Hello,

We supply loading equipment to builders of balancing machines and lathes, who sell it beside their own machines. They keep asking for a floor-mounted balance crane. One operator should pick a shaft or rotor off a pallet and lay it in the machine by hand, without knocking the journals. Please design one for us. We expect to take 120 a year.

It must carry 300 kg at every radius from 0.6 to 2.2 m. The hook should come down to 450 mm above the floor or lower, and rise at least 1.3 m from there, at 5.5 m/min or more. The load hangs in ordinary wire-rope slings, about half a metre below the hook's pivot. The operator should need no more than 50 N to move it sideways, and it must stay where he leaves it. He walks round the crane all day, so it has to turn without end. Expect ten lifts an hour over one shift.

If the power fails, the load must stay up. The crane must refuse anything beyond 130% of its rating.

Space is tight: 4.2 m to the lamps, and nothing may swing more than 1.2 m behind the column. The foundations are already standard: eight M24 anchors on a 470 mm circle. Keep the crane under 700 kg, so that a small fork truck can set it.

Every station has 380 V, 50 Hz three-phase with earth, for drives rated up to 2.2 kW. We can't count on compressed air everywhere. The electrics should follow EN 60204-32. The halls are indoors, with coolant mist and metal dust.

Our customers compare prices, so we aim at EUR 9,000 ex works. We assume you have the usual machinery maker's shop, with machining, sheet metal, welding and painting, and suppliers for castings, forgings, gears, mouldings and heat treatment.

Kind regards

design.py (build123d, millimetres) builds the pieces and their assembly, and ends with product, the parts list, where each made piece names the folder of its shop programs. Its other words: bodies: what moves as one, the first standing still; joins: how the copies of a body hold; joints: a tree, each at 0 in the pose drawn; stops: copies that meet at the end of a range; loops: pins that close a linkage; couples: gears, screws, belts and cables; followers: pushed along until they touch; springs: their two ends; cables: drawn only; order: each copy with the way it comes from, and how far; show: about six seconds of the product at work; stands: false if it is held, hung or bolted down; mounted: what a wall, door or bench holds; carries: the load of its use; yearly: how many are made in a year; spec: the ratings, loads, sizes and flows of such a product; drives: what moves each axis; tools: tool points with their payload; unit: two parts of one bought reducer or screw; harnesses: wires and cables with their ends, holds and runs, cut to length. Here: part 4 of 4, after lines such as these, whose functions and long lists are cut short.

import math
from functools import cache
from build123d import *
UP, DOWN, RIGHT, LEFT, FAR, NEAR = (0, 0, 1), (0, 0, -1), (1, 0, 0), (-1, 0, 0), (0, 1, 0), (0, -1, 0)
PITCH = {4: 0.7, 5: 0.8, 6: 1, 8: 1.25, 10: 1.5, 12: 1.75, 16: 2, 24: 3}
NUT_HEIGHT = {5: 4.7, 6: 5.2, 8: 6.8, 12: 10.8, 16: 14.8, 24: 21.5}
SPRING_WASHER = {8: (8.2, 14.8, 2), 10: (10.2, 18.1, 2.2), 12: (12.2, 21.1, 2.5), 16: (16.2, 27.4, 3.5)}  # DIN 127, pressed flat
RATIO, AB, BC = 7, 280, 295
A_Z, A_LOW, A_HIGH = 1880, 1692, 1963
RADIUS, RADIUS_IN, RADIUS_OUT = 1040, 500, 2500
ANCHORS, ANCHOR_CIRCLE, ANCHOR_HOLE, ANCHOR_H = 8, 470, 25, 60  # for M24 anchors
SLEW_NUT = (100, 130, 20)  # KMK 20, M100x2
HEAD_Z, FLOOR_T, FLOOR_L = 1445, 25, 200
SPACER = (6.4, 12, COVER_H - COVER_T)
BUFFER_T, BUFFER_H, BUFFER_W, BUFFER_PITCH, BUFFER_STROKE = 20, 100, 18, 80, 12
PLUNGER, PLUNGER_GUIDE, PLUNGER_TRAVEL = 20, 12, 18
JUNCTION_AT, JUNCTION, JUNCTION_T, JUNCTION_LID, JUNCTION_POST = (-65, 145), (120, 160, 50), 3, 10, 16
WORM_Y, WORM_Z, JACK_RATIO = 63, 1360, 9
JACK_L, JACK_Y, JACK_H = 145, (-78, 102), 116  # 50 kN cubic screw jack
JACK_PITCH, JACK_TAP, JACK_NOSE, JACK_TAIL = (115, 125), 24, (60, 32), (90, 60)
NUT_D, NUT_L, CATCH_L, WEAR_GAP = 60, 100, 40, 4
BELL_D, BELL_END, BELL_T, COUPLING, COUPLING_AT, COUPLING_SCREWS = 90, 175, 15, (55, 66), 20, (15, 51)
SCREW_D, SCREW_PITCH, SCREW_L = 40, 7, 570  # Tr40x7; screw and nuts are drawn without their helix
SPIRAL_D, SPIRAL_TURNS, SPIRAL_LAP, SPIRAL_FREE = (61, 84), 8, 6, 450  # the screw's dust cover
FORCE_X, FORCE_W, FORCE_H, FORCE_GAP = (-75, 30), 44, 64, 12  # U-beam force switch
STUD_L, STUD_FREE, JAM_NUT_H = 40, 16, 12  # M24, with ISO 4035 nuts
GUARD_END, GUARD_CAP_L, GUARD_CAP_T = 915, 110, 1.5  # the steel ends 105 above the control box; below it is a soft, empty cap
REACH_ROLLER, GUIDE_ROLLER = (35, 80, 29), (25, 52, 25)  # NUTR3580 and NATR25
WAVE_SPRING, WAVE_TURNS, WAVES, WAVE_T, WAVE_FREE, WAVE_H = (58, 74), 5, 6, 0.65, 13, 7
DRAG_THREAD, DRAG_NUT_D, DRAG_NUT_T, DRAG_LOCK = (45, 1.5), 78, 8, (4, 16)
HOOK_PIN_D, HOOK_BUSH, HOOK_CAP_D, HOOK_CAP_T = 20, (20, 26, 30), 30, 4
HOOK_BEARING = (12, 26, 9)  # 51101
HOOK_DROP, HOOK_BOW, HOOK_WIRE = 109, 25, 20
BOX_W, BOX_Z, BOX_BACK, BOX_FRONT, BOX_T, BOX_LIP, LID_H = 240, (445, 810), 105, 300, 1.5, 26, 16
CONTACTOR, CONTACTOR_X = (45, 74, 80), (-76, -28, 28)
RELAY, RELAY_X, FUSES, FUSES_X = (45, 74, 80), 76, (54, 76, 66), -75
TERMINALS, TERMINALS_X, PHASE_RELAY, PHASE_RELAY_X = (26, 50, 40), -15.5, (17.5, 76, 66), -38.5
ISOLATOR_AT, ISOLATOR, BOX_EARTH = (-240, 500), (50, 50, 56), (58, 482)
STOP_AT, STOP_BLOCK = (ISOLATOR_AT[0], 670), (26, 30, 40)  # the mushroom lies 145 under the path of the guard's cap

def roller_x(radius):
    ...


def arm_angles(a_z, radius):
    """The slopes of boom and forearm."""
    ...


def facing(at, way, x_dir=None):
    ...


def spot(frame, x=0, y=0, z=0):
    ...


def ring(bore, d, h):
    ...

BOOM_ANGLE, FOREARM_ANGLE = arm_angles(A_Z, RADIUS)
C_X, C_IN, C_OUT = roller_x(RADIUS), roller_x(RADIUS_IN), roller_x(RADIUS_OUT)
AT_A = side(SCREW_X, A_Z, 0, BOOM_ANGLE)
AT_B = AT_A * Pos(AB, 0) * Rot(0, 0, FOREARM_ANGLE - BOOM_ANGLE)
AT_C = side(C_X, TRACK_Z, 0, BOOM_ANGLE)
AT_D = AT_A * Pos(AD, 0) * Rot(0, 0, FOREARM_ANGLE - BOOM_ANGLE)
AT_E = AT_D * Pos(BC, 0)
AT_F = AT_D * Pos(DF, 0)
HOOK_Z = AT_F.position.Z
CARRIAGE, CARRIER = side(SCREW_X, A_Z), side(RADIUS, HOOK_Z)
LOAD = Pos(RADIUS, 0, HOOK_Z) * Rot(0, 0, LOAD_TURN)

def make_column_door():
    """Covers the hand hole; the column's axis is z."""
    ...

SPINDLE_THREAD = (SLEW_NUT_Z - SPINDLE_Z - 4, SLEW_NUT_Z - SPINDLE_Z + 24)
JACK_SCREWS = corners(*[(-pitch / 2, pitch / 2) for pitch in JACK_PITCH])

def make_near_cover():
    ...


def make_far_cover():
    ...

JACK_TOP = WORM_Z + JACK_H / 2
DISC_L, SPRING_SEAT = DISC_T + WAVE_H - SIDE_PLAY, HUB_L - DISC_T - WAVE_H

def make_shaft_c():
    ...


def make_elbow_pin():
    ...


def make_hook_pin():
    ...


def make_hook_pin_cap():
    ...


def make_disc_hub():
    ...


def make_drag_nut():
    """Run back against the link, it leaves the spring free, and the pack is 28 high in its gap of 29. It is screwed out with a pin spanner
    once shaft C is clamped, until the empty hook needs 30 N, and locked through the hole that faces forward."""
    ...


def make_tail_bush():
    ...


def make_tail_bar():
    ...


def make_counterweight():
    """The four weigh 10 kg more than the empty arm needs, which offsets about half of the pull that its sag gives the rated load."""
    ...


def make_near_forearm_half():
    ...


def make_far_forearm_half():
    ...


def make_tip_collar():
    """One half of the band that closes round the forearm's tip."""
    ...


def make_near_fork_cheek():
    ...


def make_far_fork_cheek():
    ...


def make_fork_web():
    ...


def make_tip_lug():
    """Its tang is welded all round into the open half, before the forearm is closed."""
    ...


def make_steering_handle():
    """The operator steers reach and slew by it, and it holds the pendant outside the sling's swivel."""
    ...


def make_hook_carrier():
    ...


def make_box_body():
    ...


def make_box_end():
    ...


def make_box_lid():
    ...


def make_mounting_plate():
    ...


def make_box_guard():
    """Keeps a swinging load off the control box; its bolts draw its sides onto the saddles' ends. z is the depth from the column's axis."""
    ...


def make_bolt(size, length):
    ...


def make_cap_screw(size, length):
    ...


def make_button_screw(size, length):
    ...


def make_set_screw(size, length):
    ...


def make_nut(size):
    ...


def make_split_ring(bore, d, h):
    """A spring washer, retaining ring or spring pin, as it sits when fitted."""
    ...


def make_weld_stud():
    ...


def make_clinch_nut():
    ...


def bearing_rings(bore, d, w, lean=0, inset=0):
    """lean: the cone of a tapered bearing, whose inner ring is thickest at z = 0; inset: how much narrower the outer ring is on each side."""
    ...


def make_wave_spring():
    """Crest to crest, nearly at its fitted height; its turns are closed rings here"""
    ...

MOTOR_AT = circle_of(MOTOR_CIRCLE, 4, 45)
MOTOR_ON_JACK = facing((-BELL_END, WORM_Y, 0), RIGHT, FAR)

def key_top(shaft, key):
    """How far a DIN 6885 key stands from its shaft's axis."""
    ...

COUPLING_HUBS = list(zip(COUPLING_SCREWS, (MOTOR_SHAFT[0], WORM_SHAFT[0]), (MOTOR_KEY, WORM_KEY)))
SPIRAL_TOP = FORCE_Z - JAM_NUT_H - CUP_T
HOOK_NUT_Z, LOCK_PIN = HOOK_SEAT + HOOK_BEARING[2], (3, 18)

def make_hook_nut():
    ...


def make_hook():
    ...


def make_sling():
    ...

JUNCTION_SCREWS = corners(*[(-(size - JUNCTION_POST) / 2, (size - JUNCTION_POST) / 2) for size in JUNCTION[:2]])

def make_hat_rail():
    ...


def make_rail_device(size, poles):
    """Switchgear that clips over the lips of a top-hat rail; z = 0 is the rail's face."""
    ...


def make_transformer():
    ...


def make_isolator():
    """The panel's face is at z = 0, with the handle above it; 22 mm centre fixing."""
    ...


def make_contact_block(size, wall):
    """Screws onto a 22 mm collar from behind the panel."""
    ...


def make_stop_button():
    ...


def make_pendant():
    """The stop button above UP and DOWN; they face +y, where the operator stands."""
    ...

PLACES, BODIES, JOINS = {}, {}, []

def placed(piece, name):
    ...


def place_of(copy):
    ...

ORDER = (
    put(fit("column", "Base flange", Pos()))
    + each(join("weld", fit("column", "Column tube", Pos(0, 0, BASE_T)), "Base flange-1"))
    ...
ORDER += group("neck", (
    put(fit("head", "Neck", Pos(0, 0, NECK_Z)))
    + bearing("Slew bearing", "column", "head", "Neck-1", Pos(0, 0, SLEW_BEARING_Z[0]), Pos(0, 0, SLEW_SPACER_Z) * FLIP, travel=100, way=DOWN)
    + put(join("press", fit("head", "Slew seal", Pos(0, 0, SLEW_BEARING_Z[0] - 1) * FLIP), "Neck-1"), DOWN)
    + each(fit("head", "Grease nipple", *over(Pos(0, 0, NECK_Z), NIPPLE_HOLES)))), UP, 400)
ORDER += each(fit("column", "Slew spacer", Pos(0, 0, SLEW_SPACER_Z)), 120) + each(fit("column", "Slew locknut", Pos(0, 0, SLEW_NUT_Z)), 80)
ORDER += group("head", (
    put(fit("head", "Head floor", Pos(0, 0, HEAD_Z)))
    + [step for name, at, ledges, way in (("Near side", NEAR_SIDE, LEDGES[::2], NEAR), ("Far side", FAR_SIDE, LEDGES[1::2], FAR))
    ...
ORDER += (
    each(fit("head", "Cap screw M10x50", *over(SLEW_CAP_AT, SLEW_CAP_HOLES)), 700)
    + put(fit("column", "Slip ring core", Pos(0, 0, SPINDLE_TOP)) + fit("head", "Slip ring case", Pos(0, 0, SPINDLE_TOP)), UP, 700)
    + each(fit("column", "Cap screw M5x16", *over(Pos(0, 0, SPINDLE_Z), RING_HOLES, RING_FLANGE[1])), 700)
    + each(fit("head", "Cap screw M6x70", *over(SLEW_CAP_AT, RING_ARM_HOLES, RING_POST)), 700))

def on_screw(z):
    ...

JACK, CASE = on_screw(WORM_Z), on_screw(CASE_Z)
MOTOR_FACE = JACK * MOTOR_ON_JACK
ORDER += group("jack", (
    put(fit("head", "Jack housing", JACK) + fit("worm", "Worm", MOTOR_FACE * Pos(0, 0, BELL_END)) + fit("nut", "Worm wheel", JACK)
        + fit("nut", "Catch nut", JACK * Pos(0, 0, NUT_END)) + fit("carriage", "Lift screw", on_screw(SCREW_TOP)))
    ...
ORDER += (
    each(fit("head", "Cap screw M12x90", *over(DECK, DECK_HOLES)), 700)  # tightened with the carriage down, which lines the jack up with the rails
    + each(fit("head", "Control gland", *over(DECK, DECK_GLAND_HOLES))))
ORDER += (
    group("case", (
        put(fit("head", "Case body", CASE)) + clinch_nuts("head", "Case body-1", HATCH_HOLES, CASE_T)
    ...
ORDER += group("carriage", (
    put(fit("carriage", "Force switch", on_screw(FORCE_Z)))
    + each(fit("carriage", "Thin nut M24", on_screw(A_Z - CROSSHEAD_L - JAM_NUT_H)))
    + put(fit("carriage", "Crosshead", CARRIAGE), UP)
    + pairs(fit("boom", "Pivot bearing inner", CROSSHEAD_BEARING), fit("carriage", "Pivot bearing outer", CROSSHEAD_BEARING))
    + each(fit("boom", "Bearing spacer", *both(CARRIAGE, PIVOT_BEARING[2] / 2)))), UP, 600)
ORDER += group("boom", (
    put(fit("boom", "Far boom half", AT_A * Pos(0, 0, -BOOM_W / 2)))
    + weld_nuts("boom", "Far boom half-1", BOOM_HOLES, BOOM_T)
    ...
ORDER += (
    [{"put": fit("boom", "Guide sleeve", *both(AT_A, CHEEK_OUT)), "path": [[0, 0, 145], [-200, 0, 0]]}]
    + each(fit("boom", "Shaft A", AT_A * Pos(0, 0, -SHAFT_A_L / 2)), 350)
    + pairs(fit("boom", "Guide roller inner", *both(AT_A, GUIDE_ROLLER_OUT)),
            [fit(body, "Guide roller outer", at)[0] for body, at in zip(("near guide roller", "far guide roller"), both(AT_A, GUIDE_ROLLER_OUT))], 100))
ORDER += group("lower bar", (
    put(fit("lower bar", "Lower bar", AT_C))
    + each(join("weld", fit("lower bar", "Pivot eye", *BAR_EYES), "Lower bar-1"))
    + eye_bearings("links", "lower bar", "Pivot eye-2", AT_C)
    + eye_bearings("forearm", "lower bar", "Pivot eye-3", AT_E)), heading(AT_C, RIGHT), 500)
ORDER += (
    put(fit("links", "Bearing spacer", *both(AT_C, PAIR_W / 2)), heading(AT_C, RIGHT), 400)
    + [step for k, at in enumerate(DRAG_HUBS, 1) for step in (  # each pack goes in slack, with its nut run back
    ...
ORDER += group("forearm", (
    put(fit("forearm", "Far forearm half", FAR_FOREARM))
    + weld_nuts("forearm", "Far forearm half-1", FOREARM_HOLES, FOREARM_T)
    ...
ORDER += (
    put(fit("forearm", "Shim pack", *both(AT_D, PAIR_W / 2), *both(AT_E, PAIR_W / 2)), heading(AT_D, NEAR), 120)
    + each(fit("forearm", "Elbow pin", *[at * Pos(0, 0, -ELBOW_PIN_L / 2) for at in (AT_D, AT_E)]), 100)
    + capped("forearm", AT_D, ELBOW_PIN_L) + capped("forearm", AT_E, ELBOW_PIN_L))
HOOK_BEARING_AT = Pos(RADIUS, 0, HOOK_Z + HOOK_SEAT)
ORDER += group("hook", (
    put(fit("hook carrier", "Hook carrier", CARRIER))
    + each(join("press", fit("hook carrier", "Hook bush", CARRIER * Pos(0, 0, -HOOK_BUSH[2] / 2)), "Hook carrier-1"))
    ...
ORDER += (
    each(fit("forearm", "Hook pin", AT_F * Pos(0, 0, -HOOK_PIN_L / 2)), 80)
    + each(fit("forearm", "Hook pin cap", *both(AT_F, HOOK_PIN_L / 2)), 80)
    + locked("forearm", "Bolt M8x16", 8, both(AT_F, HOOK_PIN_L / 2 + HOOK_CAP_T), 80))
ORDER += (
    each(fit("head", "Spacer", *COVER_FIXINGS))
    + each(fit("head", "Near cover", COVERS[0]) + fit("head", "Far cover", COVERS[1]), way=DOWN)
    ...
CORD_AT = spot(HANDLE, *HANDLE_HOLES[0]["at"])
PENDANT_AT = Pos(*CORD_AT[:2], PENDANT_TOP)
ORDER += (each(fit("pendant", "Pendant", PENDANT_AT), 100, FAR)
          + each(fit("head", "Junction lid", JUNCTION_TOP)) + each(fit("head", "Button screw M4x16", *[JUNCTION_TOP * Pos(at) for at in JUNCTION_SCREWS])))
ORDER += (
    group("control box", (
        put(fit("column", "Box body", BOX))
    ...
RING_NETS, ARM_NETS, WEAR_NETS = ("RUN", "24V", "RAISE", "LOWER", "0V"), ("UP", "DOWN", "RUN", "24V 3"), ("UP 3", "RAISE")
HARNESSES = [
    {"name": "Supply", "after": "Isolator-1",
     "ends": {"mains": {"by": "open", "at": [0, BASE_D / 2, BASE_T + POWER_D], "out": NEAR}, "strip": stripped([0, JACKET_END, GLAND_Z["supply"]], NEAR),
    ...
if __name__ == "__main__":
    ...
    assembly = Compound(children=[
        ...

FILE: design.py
        *placed(make_disc_hub(), "Disc hub"),  # Disc hub
        *placed(make_drag_nut(), "Drag nut"),  # Drag nut
        *placed(make_set_screw(*DRAG_LOCK), "Drag lock screw"),  # Drag lock screw
        *placed(make_wave_spring(), "Wave spring"),  # Wave spring
        *placed(make_shaft_c(), "Shaft C"),  # Shaft C
        *placed(bearing_rings(*REACH_ROLLER, inset=0.5)[0], "Reach roller inner"),  # Reach roller inner
        *placed(bearing_rings(*REACH_ROLLER, inset=0.5)[1], "Reach roller outer"),  # Reach roller outer
        *placed(make_far_forearm_half(), "Far forearm half"),  # Far forearm half
        *placed(make_near_forearm_half(), "Near forearm half"),  # Near forearm half
        *placed(make_tip_lug(), "Tip lug"),  # Tip lug
        *placed(make_tip_collar(), "Tip collar"),  # Tip collar
        *placed(make_near_fork_cheek(), "Near fork cheek"),  # Near fork cheek
        *placed(make_far_fork_cheek(), "Far fork cheek"),  # Far fork cheek
        *placed(make_fork_web(), "Fork web"),  # Fork web
        *placed(make_steering_handle(), "Steering handle"),  # Steering handle
        *placed(make_elbow_pin(), "Elbow pin"),  # Elbow pin
        *placed(make_hook_carrier(), "Hook carrier"),  # Hook carrier
        *placed(ring(HOOK_BUSH[0] + 0.06, HOOK_BUSH[1] + 0.04, HOOK_BUSH[2]), "Hook bush"),  # Hook bush
        *placed(ring(HOOK_BEARING[0] + 0.2, HOOK_BEARING[1], 6), "Thrust bearing seat"),  # Thrust bearing seat
        *placed(ring(*HOOK_BEARING[:2], HOOK_BEARING[2] - 6), "Thrust bearing race"),  # Thrust bearing race
        *placed(make_hook_nut(), "Hook nut"),  # Hook nut
        *placed(make_hook(), "Hook"),  # Hook
        *placed(make_split_ring(1.8, *LOCK_PIN), "Spring pin 3x18"),  # Spring pin 3x18
        *placed(make_hook_pin(), "Hook pin"),  # Hook pin
        *placed(make_hook_pin_cap(), "Hook pin cap"),  # Hook pin cap
        *placed(make_split_ring(*SPRING_WASHER[8]), "Spring washer M8"),  # Spring washer M8
        *placed(make_bolt(8, 16), "Bolt M8x16"),  # Bolt M8x16
        *placed(ring(*SPACER), "Spacer"),  # Spacer
        *placed(make_near_cover(), "Near cover"),  # Near cover
        *placed(make_far_cover(), "Far cover"),  # Far cover
        *placed(make_button_screw(6, 20), "Button screw M6x20"),  # Button screw M6x20
        *placed(make_tail_bush(), "Tail bush"),  # Tail bush
        *placed(make_tail_bar(), "Tail bar"),  # Tail bar
        *placed(make_split_ring(*SPRING_WASHER[12]), "Spring washer M12"),  # Spring washer M12
        *placed(make_bolt(12, 35), "Bolt M12x35"),  # Bolt M12x35
        *placed(ring(17, 30, 3), "Washer M16"),  # Washer M16
        *placed(make_bolt(16, 180), "Bolt M16x180"),  # Bolt M16x180
        *placed(make_counterweight(), "Inner counterweight"),  # Inner counterweight
        *placed(make_counterweight(), "Outer counterweight"),  # Outer counterweight
        *placed(make_split_ring(*SPRING_WASHER[16]), "Spring washer M16"),  # Spring washer M16
        *placed(make_nut(16), "Nut M16"),  # Nut M16
        *placed(make_pendant(), "Pendant"),  # Pendant
        *placed(make_box_body(), "Box body"),  # Box body
        *placed(make_box_end(), "Box end"),  # Box end
        *placed(make_clinch_nut(), "Clinch nut"),  # Clinch nut
        *placed(make_button_screw(6, 20), "Box earth stud"),  # Box earth stud
        *placed(make_mounting_plate(), "Mounting plate"),  # Mounting plate
        *placed(make_hat_rail(), "Top-hat rail"),  # Top-hat rail
        *placed(make_rail_device(RELAY, 3), "Current relay"),  # Current relay
        *placed(make_rail_device(CONTACTOR, 4), "Contactor"),  # Contactor
        *placed(make_rail_device(TERMINALS, len(RING_NETS)), "Terminal block"),  # Terminal block
        *placed(make_rail_device(PHASE_RELAY, 3), "Phase relay"),  # Phase relay
        *placed(make_rail_device(FUSES, 3), "Fuse holder"),  # Fuse holder
        *placed(make_transformer(), "Transformer"),  # Transformer
        *placed(make_cap_screw(6, 25), "Cap screw M6x25"),  # Cap screw M6x25
        *placed(make_stop_button(), "Stop button"),  # Stop button
        *placed(make_contact_block(STOP_BLOCK, BOX_T), "Stop contact"),  # Stop contact
        *placed(make_isolator(), "Isolator handle"),  # Isolator handle
        *placed(make_contact_block(ISOLATOR, BOX_T), "Isolator"),  # Isolator
        *placed(make_box_lid(), "Box lid"),  # Box lid
        *placed(make_weld_stud(), "Lid earth stud"),  # Lid earth stud
        *placed(make_button_screw(5, 10), "Button screw M5x10"),  # Button screw M5x10
        *placed(make_column_door(), "Column door"),  # Column door
        *placed(make_box_guard(), "Box guard"),  # Box guard
        *placed(make_sling(), "Sling"),  # Sling
    ])

ORANGE, YELLOW = "#e0400f paint", "#ecd21a paint"
S235, S355, C45, ALLOY = "mild steel S235", "structural steel S355", "steel C45", "alloy steel 42CrMo4"
ACROSS = FAR


def made(material, finish, *names, **more):
    return {n: {"folder": n.lower().replace(" ", "_"), "material": material, "finish": finish, **more} for n in names}


def bought(name, finish, grams, material="steel", **more):
    return {"bought": name, "finish": finish, "material": material, "grams": grams, **more}


def two_rings(name, kind, grams):
    return {name + " inner": bought(kind, "steel", round(0.35 * grams)), name + " outer": bought(kind, "steel", round(0.65 * grams))}


def thread(male, d, pitch, start, end, at=(0, 0), frame=Pos()):
    return {"male": male, "d": d, "pitch": pitch, "from": spot(frame, *at, start), "to": spot(frame, *at, end)}


def hinge(name, on, moves, frame, axis=ACROSS, **more):
    return {"name": name, "type": "hinge", "on": on, "moves": moves, "at": spot(frame), "axis": axis, **more}


def slide(name, on, moves, frame, axis, travel, **more):
    return {"name": name, "type": "slide", "on": on, "moves": moves, "at": spot(frame), "axis": axis, "range": travel, **more}


def hook_to(radius, height, slew, swivel, seconds):
    lift = (HOOK_Z - height) / (RATIO - 1)
    swing = arm_angles(A_Z + lift, radius)[1] - FOREARM_ANGLE
    return {"move": {"lift": lift, "reach.slide": roller_x(radius) - C_X, "slew": slew, "hook swing": swing, "hook swivel": swivel}, "seconds": seconds}


MOTOR = "three-phase brake motor 90L-4 B5, 380 V 2.2 kW 1400 rpm, spring-applied brake 20 Nm with rectifier, with lead"
SCREW_JACK = (f"screw jack 50 kN: oil-filled worm gearbox 9:1, keyed lead screw Tr40x7 x {SCREW_L} with M24 end, grease nipple, "
              "bronze catch nut with wear switch 1 NC and lead, IEC 90 B5 flange")
SLIP_RING = "slip ring 10 x 10 A 500 V, flanged, two leads below, two M12 sockets and an earth lead above"
SWITCH = f"long-travel plunger limit switch, 2 NC 250 V 5 A staggered at 2 and 7 mm of {PLUNGER_TRAVEL}, slotted fixing, with lead"
ENCLOSURE = "junction box IP65 160x120x60 with lid gasket and M4 inserts"
STOP, ISOLATOR_NAME = "emergency stop button 22 mm, 1 NC 250 V 6 A", "rotary isolator 3-pole 400 V 20 A"
FASTENERS = {"Bolt": "ISO4017", "Cap screw": "ISO4762", "Button screw": "ISO7380", "Countersunk screw": "ISO10642", "Nut": "ISO4032",
             "Thin nut": "ISO4035", "Set screw": "ISO4026", "Washer": "ISO7089", "Dowel": "ISO2338"}
PAINTED_OVER = {**dict.fromkeys(["Countersunk screw M6x30", "Bolt M10x20", "Bolt M12x35", "Bolt M10x30", "Bolt M8x25"], {"finish": ORANGE}),
                **dict.fromkeys(["Nut M24", "Washer M24"], {"finish": YELLOW}), "Nut M16": {"finish": "blackened steel"}}
PAYLOAD = 300
LIFT_RANGE, REACH_RANGE = [A_LOW - A_Z, A_HIGH - A_Z], [C_IN - C_X, C_OUT - C_X]

product = {
    "name": "Low balance crane, 300 kg",
    "yearly": 120,
    "pieces": {
        **made(S235, YELLOW, "Base flange", "Base rib", "Column tube", "Column door", "Column top", "Saddle"),
        **made(S235, ORANGE, "Head floor", "Near side", "Far side", "Deck", "Front plate", "Post",
               "Guard flange", "Guard tube", "Tail block", "Tail bar", "Slew cap"),
        **made(S355, ORANGE, "Neck", "Ledge", "Near boom half", "Far boom half", "Backing bar", "Boom cheek", "Pivot eye", "Short link", "Lower bar",
               "Near forearm half", "Far forearm half", "Near fork cheek", "Far fork cheek", "Fork web", "Tip lug", "Tip collar", "Steering handle", "Crosshead"),
        **made("steel DC01", ORANGE, "Near cover", "Far cover", "Case body", "Case rear", "Case front", "Hatch", "Box body", "Box end", "Box lid"),
        **made(S355, ORANGE, "Pin cap", "Box guard"),
        **made(S235, ORANGE, "Hook pin cap", "Tail bush"),
        **made(S235, "zinc steel", "Mounting plate"),
        **made(ALLOY, "steel", "Shaft A", "Pin B", "Shaft C", "Elbow pin", "Hook pin"),
        **made(ALLOY, "steel", "Spindle", threads=[thread(True, SLEW_NUT[0], 2, *SPINDLE_THREAD)]),
        **made(C45, "steel", "Rail"),
        **made(C45, "blackened steel", "Hook carrier", "Bearing spacer", "Slew spacer", "Jack pillar"),
        **made(C45, "blackened steel", "Disc hub", threads=[thread(True, *DRAG_THREAD, 0, SPRING_SEAT)]),
        **made(C45, "blackened steel", "Drag nut", threads=[thread(False, *DRAG_THREAD, 0, DRAG_NUT_T)]),
        **made("phosphor bronze", "bronze", "Guide disc"),
        **made("acetal (POM)", "black plastic", "Guide sleeve"),
        **made(S235, "#a8783c paint", "Inner counterweight", folder="counterweight"),
        **made(S235, "black paint", "Outer counterweight", folder="counterweight"),
        **{name: {"bought": f"{FASTENERS[kind]} {size}", **PAINTED_OVER.get(name, {})} for name in PLACES for kind, _, size in [name.rpartition(" ")]
           if kind in FASTENERS and size[-1].isdigit()},
        **two_rings("Slew bearing", "tapered roller bearing 32020, 100x150x32", 1900),
        **two_rings("Pivot bearing", "sealed spherical roller bearing BS2-2207-2RS, 35x72x28, greased for life", 520),
        **two_rings("Reach roller", "track roller bearing NUTR3580, 35x80x29", 840),
        **two_rings("Guide roller", "track roller bearing NATR25, 25x52x25", 280),
        "Thrust bearing seat": bought("thrust ball bearing 51101, 12x26x9", "steel", 14),
        "Thrust bearing race": bought("thrust ball bearing 51101, 12x26x9", "steel", 8),
        "Hook bush": bought("sintered bronze bush 20x26x30", "bronze", 50, "bronze"),
        "Slew seal": bought("shaft seal DIN 3760 120x150x12", "black rubber", 110, "rubber NBR"),
        "Slew locknut": bought("self-locking locknut KMK 20, M100x2", "steel", 700, threads=[thread(False, SLEW_NUT[0], 2, 0, SLEW_NUT[2])]),
        "Wave spring": bought(f"crest-to-crest wave spring 74x58, free height {WAVE_FREE}, 1050 N at {WAVE_H}", "blackened steel", 42, "spring steel", flexible=True),
        "Drag lock screw": bought("brass-tipped set screw M4x16", "blackened steel", 1.2, threads=[thread(True, DRAG_LOCK[0], PITCH[4], 0, -DRAG_LOCK[1])]),
        "Support washer": bought("support washer DIN 988 S 35x45x2.5", "steel", 12),
        "Shim pack": bought("shim washers DIN 988 35x45 of 0.1 to 1, stacked at fitting to 2.5 +-1", "steel", 12),
        "Bore ring": bought("retaining ring (circlip) DIN 472 72x2.5", "blackened steel", 18, "spring steel", flexible=True),
        "Shaft ring": bought("retaining ring (circlip) DIN 471 35x1.5", "blackened steel", 4, "spring steel", flexible=True),
        "Rail screw": {"bought": "ISO4762 M6x25", "finish": ORANGE},
        "Jack housing": bought(SCREW_JACK, ORANGE, 19000, "cast iron", threads=[
            *[thread(False, 12, PITCH[12], JACK_H / 2, JACK_H / 2 - JACK_TAP, at) for at in JACK_SCREWS],
            *[thread(False, 10, PITCH[10], 0, BELL_T, at, MOTOR_ON_JACK) for at in MOTOR_AT]]),
        "Worm": bought(SCREW_JACK, "steel", 800),
        "Worm wheel": bought(SCREW_JACK, "bronze", 2500, "bronze", threads=[thread(False, SCREW_D, SCREW_PITCH, -NUT_L / 2, NUT_L / 2)]),
        "Catch nut": bought(SCREW_JACK, "bronze", 560, "bronze", threads=[thread(False, SCREW_D, SCREW_PITCH, 0, CATCH_L)]),
        "Lift screw": bought(SCREW_JACK, "steel", 5200,
                             threads=[thread(True, SCREW_D, SCREW_PITCH, 0, -SCREW_L), thread(True, 24, PITCH[24], 0, STUD_L)]),
        "Coupling": bought("jaw coupling with slip hub set to 17 Nm, bores 24 and 20 with keyways", "blackened steel", 900,
                           threads=[thread(False, 6, PITCH[6], key_top(shaft, key), COUPLING[0] / 2, frame=facing((0, 0, z), RIGHT))
                                    for z, shaft, key in COUPLING_HUBS]),
        "Force switch": bought("two-channel U-beam strain-gauge force switch 50 kN, M24 ends, supply 24 V AC, 3 relays 250 V 5 A with lead: "
                               "two for overload in series, each with its own gauge and amplifier, which also open when the gauges differ by 2 kN, "
                               "and one for slack; "
                               "set to open after 0.2 s at 19 kN pull and 3.5 kN push, and at once at 28 and 7 kN", "zinc steel", 2100,
                               threads=[thread(False, 24, PITCH[24], 0, (FORCE_H - FORCE_GAP) / 2), thread(True, 24, PITCH[24], FORCE_H, FORCE_H + STUD_L)]),
        "Screw cover": bought(f"telescopic spiral spring cover 61x84, closed 50, free length {SPIRAL_FREE}", "blackened steel", 700, "spring steel"),
        "Cover cup": bought("centring cup for a spiral cover, 90x15", "zinc steel", 180),
        "Motor": bought(MOTOR, ORANGE, 27000, "cast iron"),
        "Motor rotor": bought(MOTOR, "steel", 5600),
        "Guard cap": bought(f"soft rubber end cap for 50 tube, {GUARD_CAP_L} long", "#e0400f plastic", 35, "rubber NBR"),
        "Buffer": bought("rubber block buffer 100x20x18 with two M6 inserts", "black rubber", 60, "rubber",
                         threads=[thread(False, 6, 1, 0, BUFFER_W, (0, way * BUFFER_PITCH / 2)) for way in (-1, 1)]),
        "Grease nipple": bought("grease nipple DIN 71412 A M6", "zinc steel", 4, threads=[thread(True, 6, 1, 0, -6)]),
        # The anchors go on 210 into the concrete, and their nuts draw against that; they end at the floor here
        "Anchor": bought("bonded anchor rod M24, the part above the floor", YELLOW, 200, threads=[thread(True, 24, PITCH[24], 0, ANCHOR_H)]),
        "Spacer": bought("spacer sleeve 6.4x12x10", "zinc steel", 6),
        "Head earth stud": {"bought": "ISO10642 M6x30", "finish": ORANGE},
        "Box earth stud": {"bought": "ISO7380 M6x20"},
        "Earth lock washer": bought("serrated lock washer DIN 6798 A 6.4", "zinc steel", 0.4, "spring steel"),
        "Lid earth stud": bought("weld stud ISO 13918 M6x16", "copper", 4, threads=[thread(True, 6, 1, 0, 16)]),
        **{f"Spring washer M{size}": bought(f"spring lock washer DIN 127 B{size}", "blackened steel", grams, "spring steel")
           for size, grams in zip(SPRING_WASHER, (1.6, 2.5, 3.8, 8.9))},
        "Spring pin 3x18": bought("slotted spring pin ISO 8752 3x18", "blackened steel", 0.6, "spring steel"),
        "Clinch nut": {"bought": "CLINCH M5"},
        "Hook": bought("forged shank hook 0.8 t with safety latch, M12", "steel", 400, threads=[thread(True, 12, PITCH[12], -24.5, -43)]),
        "Hook nut": bought("hook nut M12, cross-drilled with its hook for a locking pin", "zinc steel", 17, threads=[thread(False, 12, PITCH[12], 0, NUT_HEIGHT[12])]),
        "Sling": bought("wire rope sling 10 mm with two eyes", "steel", 450, "steel wire rope", prop=True),
        "Slip ring core": bought(SLIP_RING, "aluminium", 250, "aluminium"),
        "Slip ring case": bought(SLIP_RING, "black plastic", 350, "aluminium"),
        "Limit switch": bought(SWITCH, "dark grey plastic", 140, "zinc"),
        "Plunger": bought(SWITCH, "steel", 15),
        "Terminal strip": bought("push-in terminal strip 12-way, three wires a pole, 250 V 10 A, with fixing flanges", "grey plastic", 65, "PA6"),
        "Junction box": bought(ENCLOSURE, "dark grey plastic", 190, "ABS", threads=[thread(False, 4, PITCH[4], -JUNCTION[2], 10 - JUNCTION[2], at) for at in JUNCTION_SCREWS]),
        "Junction lid": bought("lid of " + ENCLOSURE, "dark grey plastic", 75, "ABS"),
        "Top-hat rail": bought("top-hat rail EN 60715 35x7.5 x 100", "zinc steel", 35),
        "Contactor": bought("contactor 3-pole 9 A AC-3 with 1 NC, coil 24 V AC", "light grey plastic", 320, "PA6-GF30 V0"),
        "Current relay": bought("electronic motor overload relay 0.5-6 A, definite time, set to 5 A for 2 s, hand reset, supply 24 V AC", "dark grey plastic", 200, "PA6-GF30 V0"),
        "Phase relay": bought("phase sequence and phase loss relay 400 V, 1 NO 250 V 5 A, 17.5 wide", "light grey plastic", 80, "PA6 V0"),
        "Fuse holder": bought("fuse holder 3-pole 10x38 with 8 A aM fuses", "white plastic", 190, "PA6-GF30 V0"),
        "Terminal block": bought("rail terminal block 5-way 2.5 mm2", "grey plastic", 50, "PA6 V0"),
        "Transformer": bought("control transformer 380/24 V 50 VA with primary and secondary fuses", "dark grey paint", 1400),
        "Isolator handle": bought("handle of " + ISOLATOR_NAME, "#c0281e plastic", 40, "PA6", threads=[thread(True, 22, 1, 0, -14)]),
        "Isolator": bought(ISOLATOR_NAME, "dark grey plastic", 150, "PA6-GF30 V0", threads=[thread(False, 22, 1, -BOX_T, -16)]),
        "Stop button": bought("mushroom head of " + STOP, "#c0281e plastic", 35, "PA6", threads=[thread(True, 22, 1, 0, -14)]),
        "Stop contact": bought(STOP, "dark grey plastic", 30, "PA6 V0", threads=[thread(False, 22, 1, -BOX_T, -16)]),
        "Pendant": bought("pendant station, emergency stop and two interlocked hold-to-run buttons, 250 V 5 A", "#e0400f plastic", 380, "ABS"),
        "Power gland": bought("cable gland M16x1.5 for 8 mm", "grey plastic", 8, "PA6", threads=[thread(True, 16, 1.5, 0, -8)]),
        **dict.fromkeys(["Control gland", "Junction gland"], bought("cable gland M16x1.5 for 6.5 mm", "grey plastic", 8, "PA6", threads=[thread(True, 16, 1.5, 0, -8)])),
        "Cable clip": bought("cable clip for 6.5 mm", "black plastic", 2, "PA6"),
        "Cable stand": bought("stand-off cable clip for 6.5 mm", "black plastic", 5, "PA6"),
        "Motor cable clip": bought("stand-off cable clip for 8 mm", "black plastic", 5, "PA6"),
    },
    "bodies": BODIES,
    # Welds are MAG, but for the lid's stud. The arms' seams are welded through; their cheeks have 4 mm fillets all round, with the toes
    # ground at the ends. The head is welded on a jig that takes its sides by their milled ledges, and holds them apart at the towers and the nose.
    # The reach rails are clamped onto their ledges while their screws are tightened; the upright rails are set to a gauge bar.
    # Screws in the slewing unit, rails, pins and lift drive, and both M24 studs, are set with thread locker.
    # The bearings' "press" is a K7 transition fit; shoulders, retaining rings and locknuts hold the rings along their axes
    "joins": JOINS,
    "joints": [
        hinge("slew", "column", "head", Pos(0, 0, HEAD_Z), UP),
        slide("lift", "head", "carriage", CARRIAGE, UP, LIFT_RANGE),
        slide("reach", "head", "links", AT_C, RIGHT, REACH_RANGE, type="turn-slide", about=ACROSS, holds_by=["Guide disc-1", "Rail-1"]),
        hinge("pivot A", "carriage", "boom", AT_A),
        hinge("pivot D", "boom", "forearm", AT_D),
        hinge("pivot E", "forearm", "lower bar", AT_E),
        hinge("hook swing", "forearm", "hook carrier", AT_F, range=[-107, 126], holds_by="hand"),
        hinge("hook swivel", "hook carrier", "hook", HOOK_BEARING_AT, UP),
        hinge("nut", "head", "nut", JACK, UP),
        hinge("worm", "head", "worm", MOTOR_FACE, RIGHT),
        *[hinge(f"{end} reach roller", "links", f"{end} reach roller", AT_C) for end in ("near", "far")],
        *[hinge(f"{end} guide roller", "boom", f"{end} guide roller", AT_A) for end in ("near", "far")],
        *[slide(f"{end} limit", "head", f"{end} plunger", place_of(f"Plunger-{k}"), way, [0, PLUNGER_TRAVEL]) for end, k, way in (("lower", 1, DOWN), ("upper", 2, UP))],
        {"name": "pendant", "type": "cord", "on": "forearm", "moves": "pendant", "at": CORD_AT, "axis": DOWN, "range": [-380, 0]},  # lifted by hand only
    ],
    "loops": [{"between": [body, "links"], "at": spot(pin), "axis": ACROSS} for body, pin in (("boom", AT_B), ("lower bar", AT_C))],
    "stops": [*[{"joint": "lift", "at": end, "between": ["Guide roller outer-1", "Near side-1"]} for end in LIFT_RANGE],
              *[{"joint": "reach.slide", "at": end, "between": ["Reach roller outer-1", f"Buffer-{k}"]} for end, k in zip(REACH_RANGE, (1, 3))]],
    "couples": [
        *[{"follows": "nut", "drive": "lift", "ratio": -360 / SCREW_PITCH, "between": [nut, "Lift screw-1"], "unit": True} for nut in ("Worm wheel-1", "Catch nut-1")],
        {"follows": "worm", "drive": "nut", "ratio": JACK_RATIO, "between": ["Worm-1", "Worm wheel-1"], "unit": True},
        *[{"follows": f"{end} reach roller", "drive": "reach.slide", "friction": True, "between": [f"Reach roller outer-{k}", f"Rail-{k}"]} for end, k in (("near", 1), ("far", 2))],
    ],
    "followers": [{"joint": f"{end} limit", "between": [f"Plunger-{k}", "Guide roller outer-1"], "toward": -1} for end, k in (("lower", 1), ("upper", 2))],
    "springs": [{"copy": "Screw cover-1", "from": ["head", spot(on_screw(JACK_TOP))], "to": ["carriage", spot(on_screw(SPIRAL_TOP))]}],
    # The motor's 15 Nm x 9 x 0.8 gives 108 Nm at the nut and 35 kN in the screw; 18.1 mm/s is 6.5 m/min at the hook.
    # The empty arm stands on the screw with 1.5 to 1.8 kN, so the rated load pulls 6 x 2.94 - 1.5 = 16.2 kN at most.
    # At a thread friction of 0.1 to 0.2 the protections follow each other so:
    #   rated load      16.2 kN       6.8 to 11.2 Nm   4.3 A at most
    #   force switch    19 kN, 117%   8.0 to 13.1 Nm   4.7 A at most; its 0.2 s outlast the load's bounce at a start
    #   current relay                 14.2 Nm          5 A; it ends a slip after 2 s, which warms the coupling by 12 K
    #   slip hub        40 to 25 kN   17 Nm            5.7 A; 710 kg on the hook at most
    # The force switch stops DOWN when the hook presses on something with 300 N. The thread locks itself, so no load hangs on the hub.
    "drives": [{"joint": "lift", "by": ["Motor-1", "Motor rotor-1"], "rated": 35000, "peak": 40000, "speed": 18.1, "brake": True}],
    "tools": [{"on": "Hook-1", "at": spot(LOAD, 0, 0, HOOK_WIRE / 2 - HOOK_DROP - HOOK_BOW), "payload_kg": PAYLOAD}],
    "cables": [{"d": 2, "finish": "steel", "through": [["forearm", CORD_AT, DOWN], ["pendant", spot(PENDANT_AT), DOWN]]}],  # the pendant's strain wire
    "harnesses": HARNESSES,
    "order": ORDER,
    "show": [hook_to(RADIUS, 1500, 0, 0, 1.2), hook_to(2400, 1500, -40, 90, 1.4), hook_to(2400, 800, -90, 180, 1.2),
             hook_to(600, 1800, -30, 90, 1.5), hook_to(RADIUS, HOOK_Z, 0, 0, 1.2)],
    "carries": [{"on": ["Hook-1"], "newtons": round(PAYLOAD * 9.81)}],
    "stands": False,
    "mounted": ["Base flange-1", *[f"Anchor-{k + 1}" for k in range(ANCHORS)]],
    "spec": {"grams": 540000, "volts": 380, "watts": 2200, "mates": [["Base flange-1", f"PCD {ANCHOR_CIRCLE}"]]},  # the mass is an estimate
}
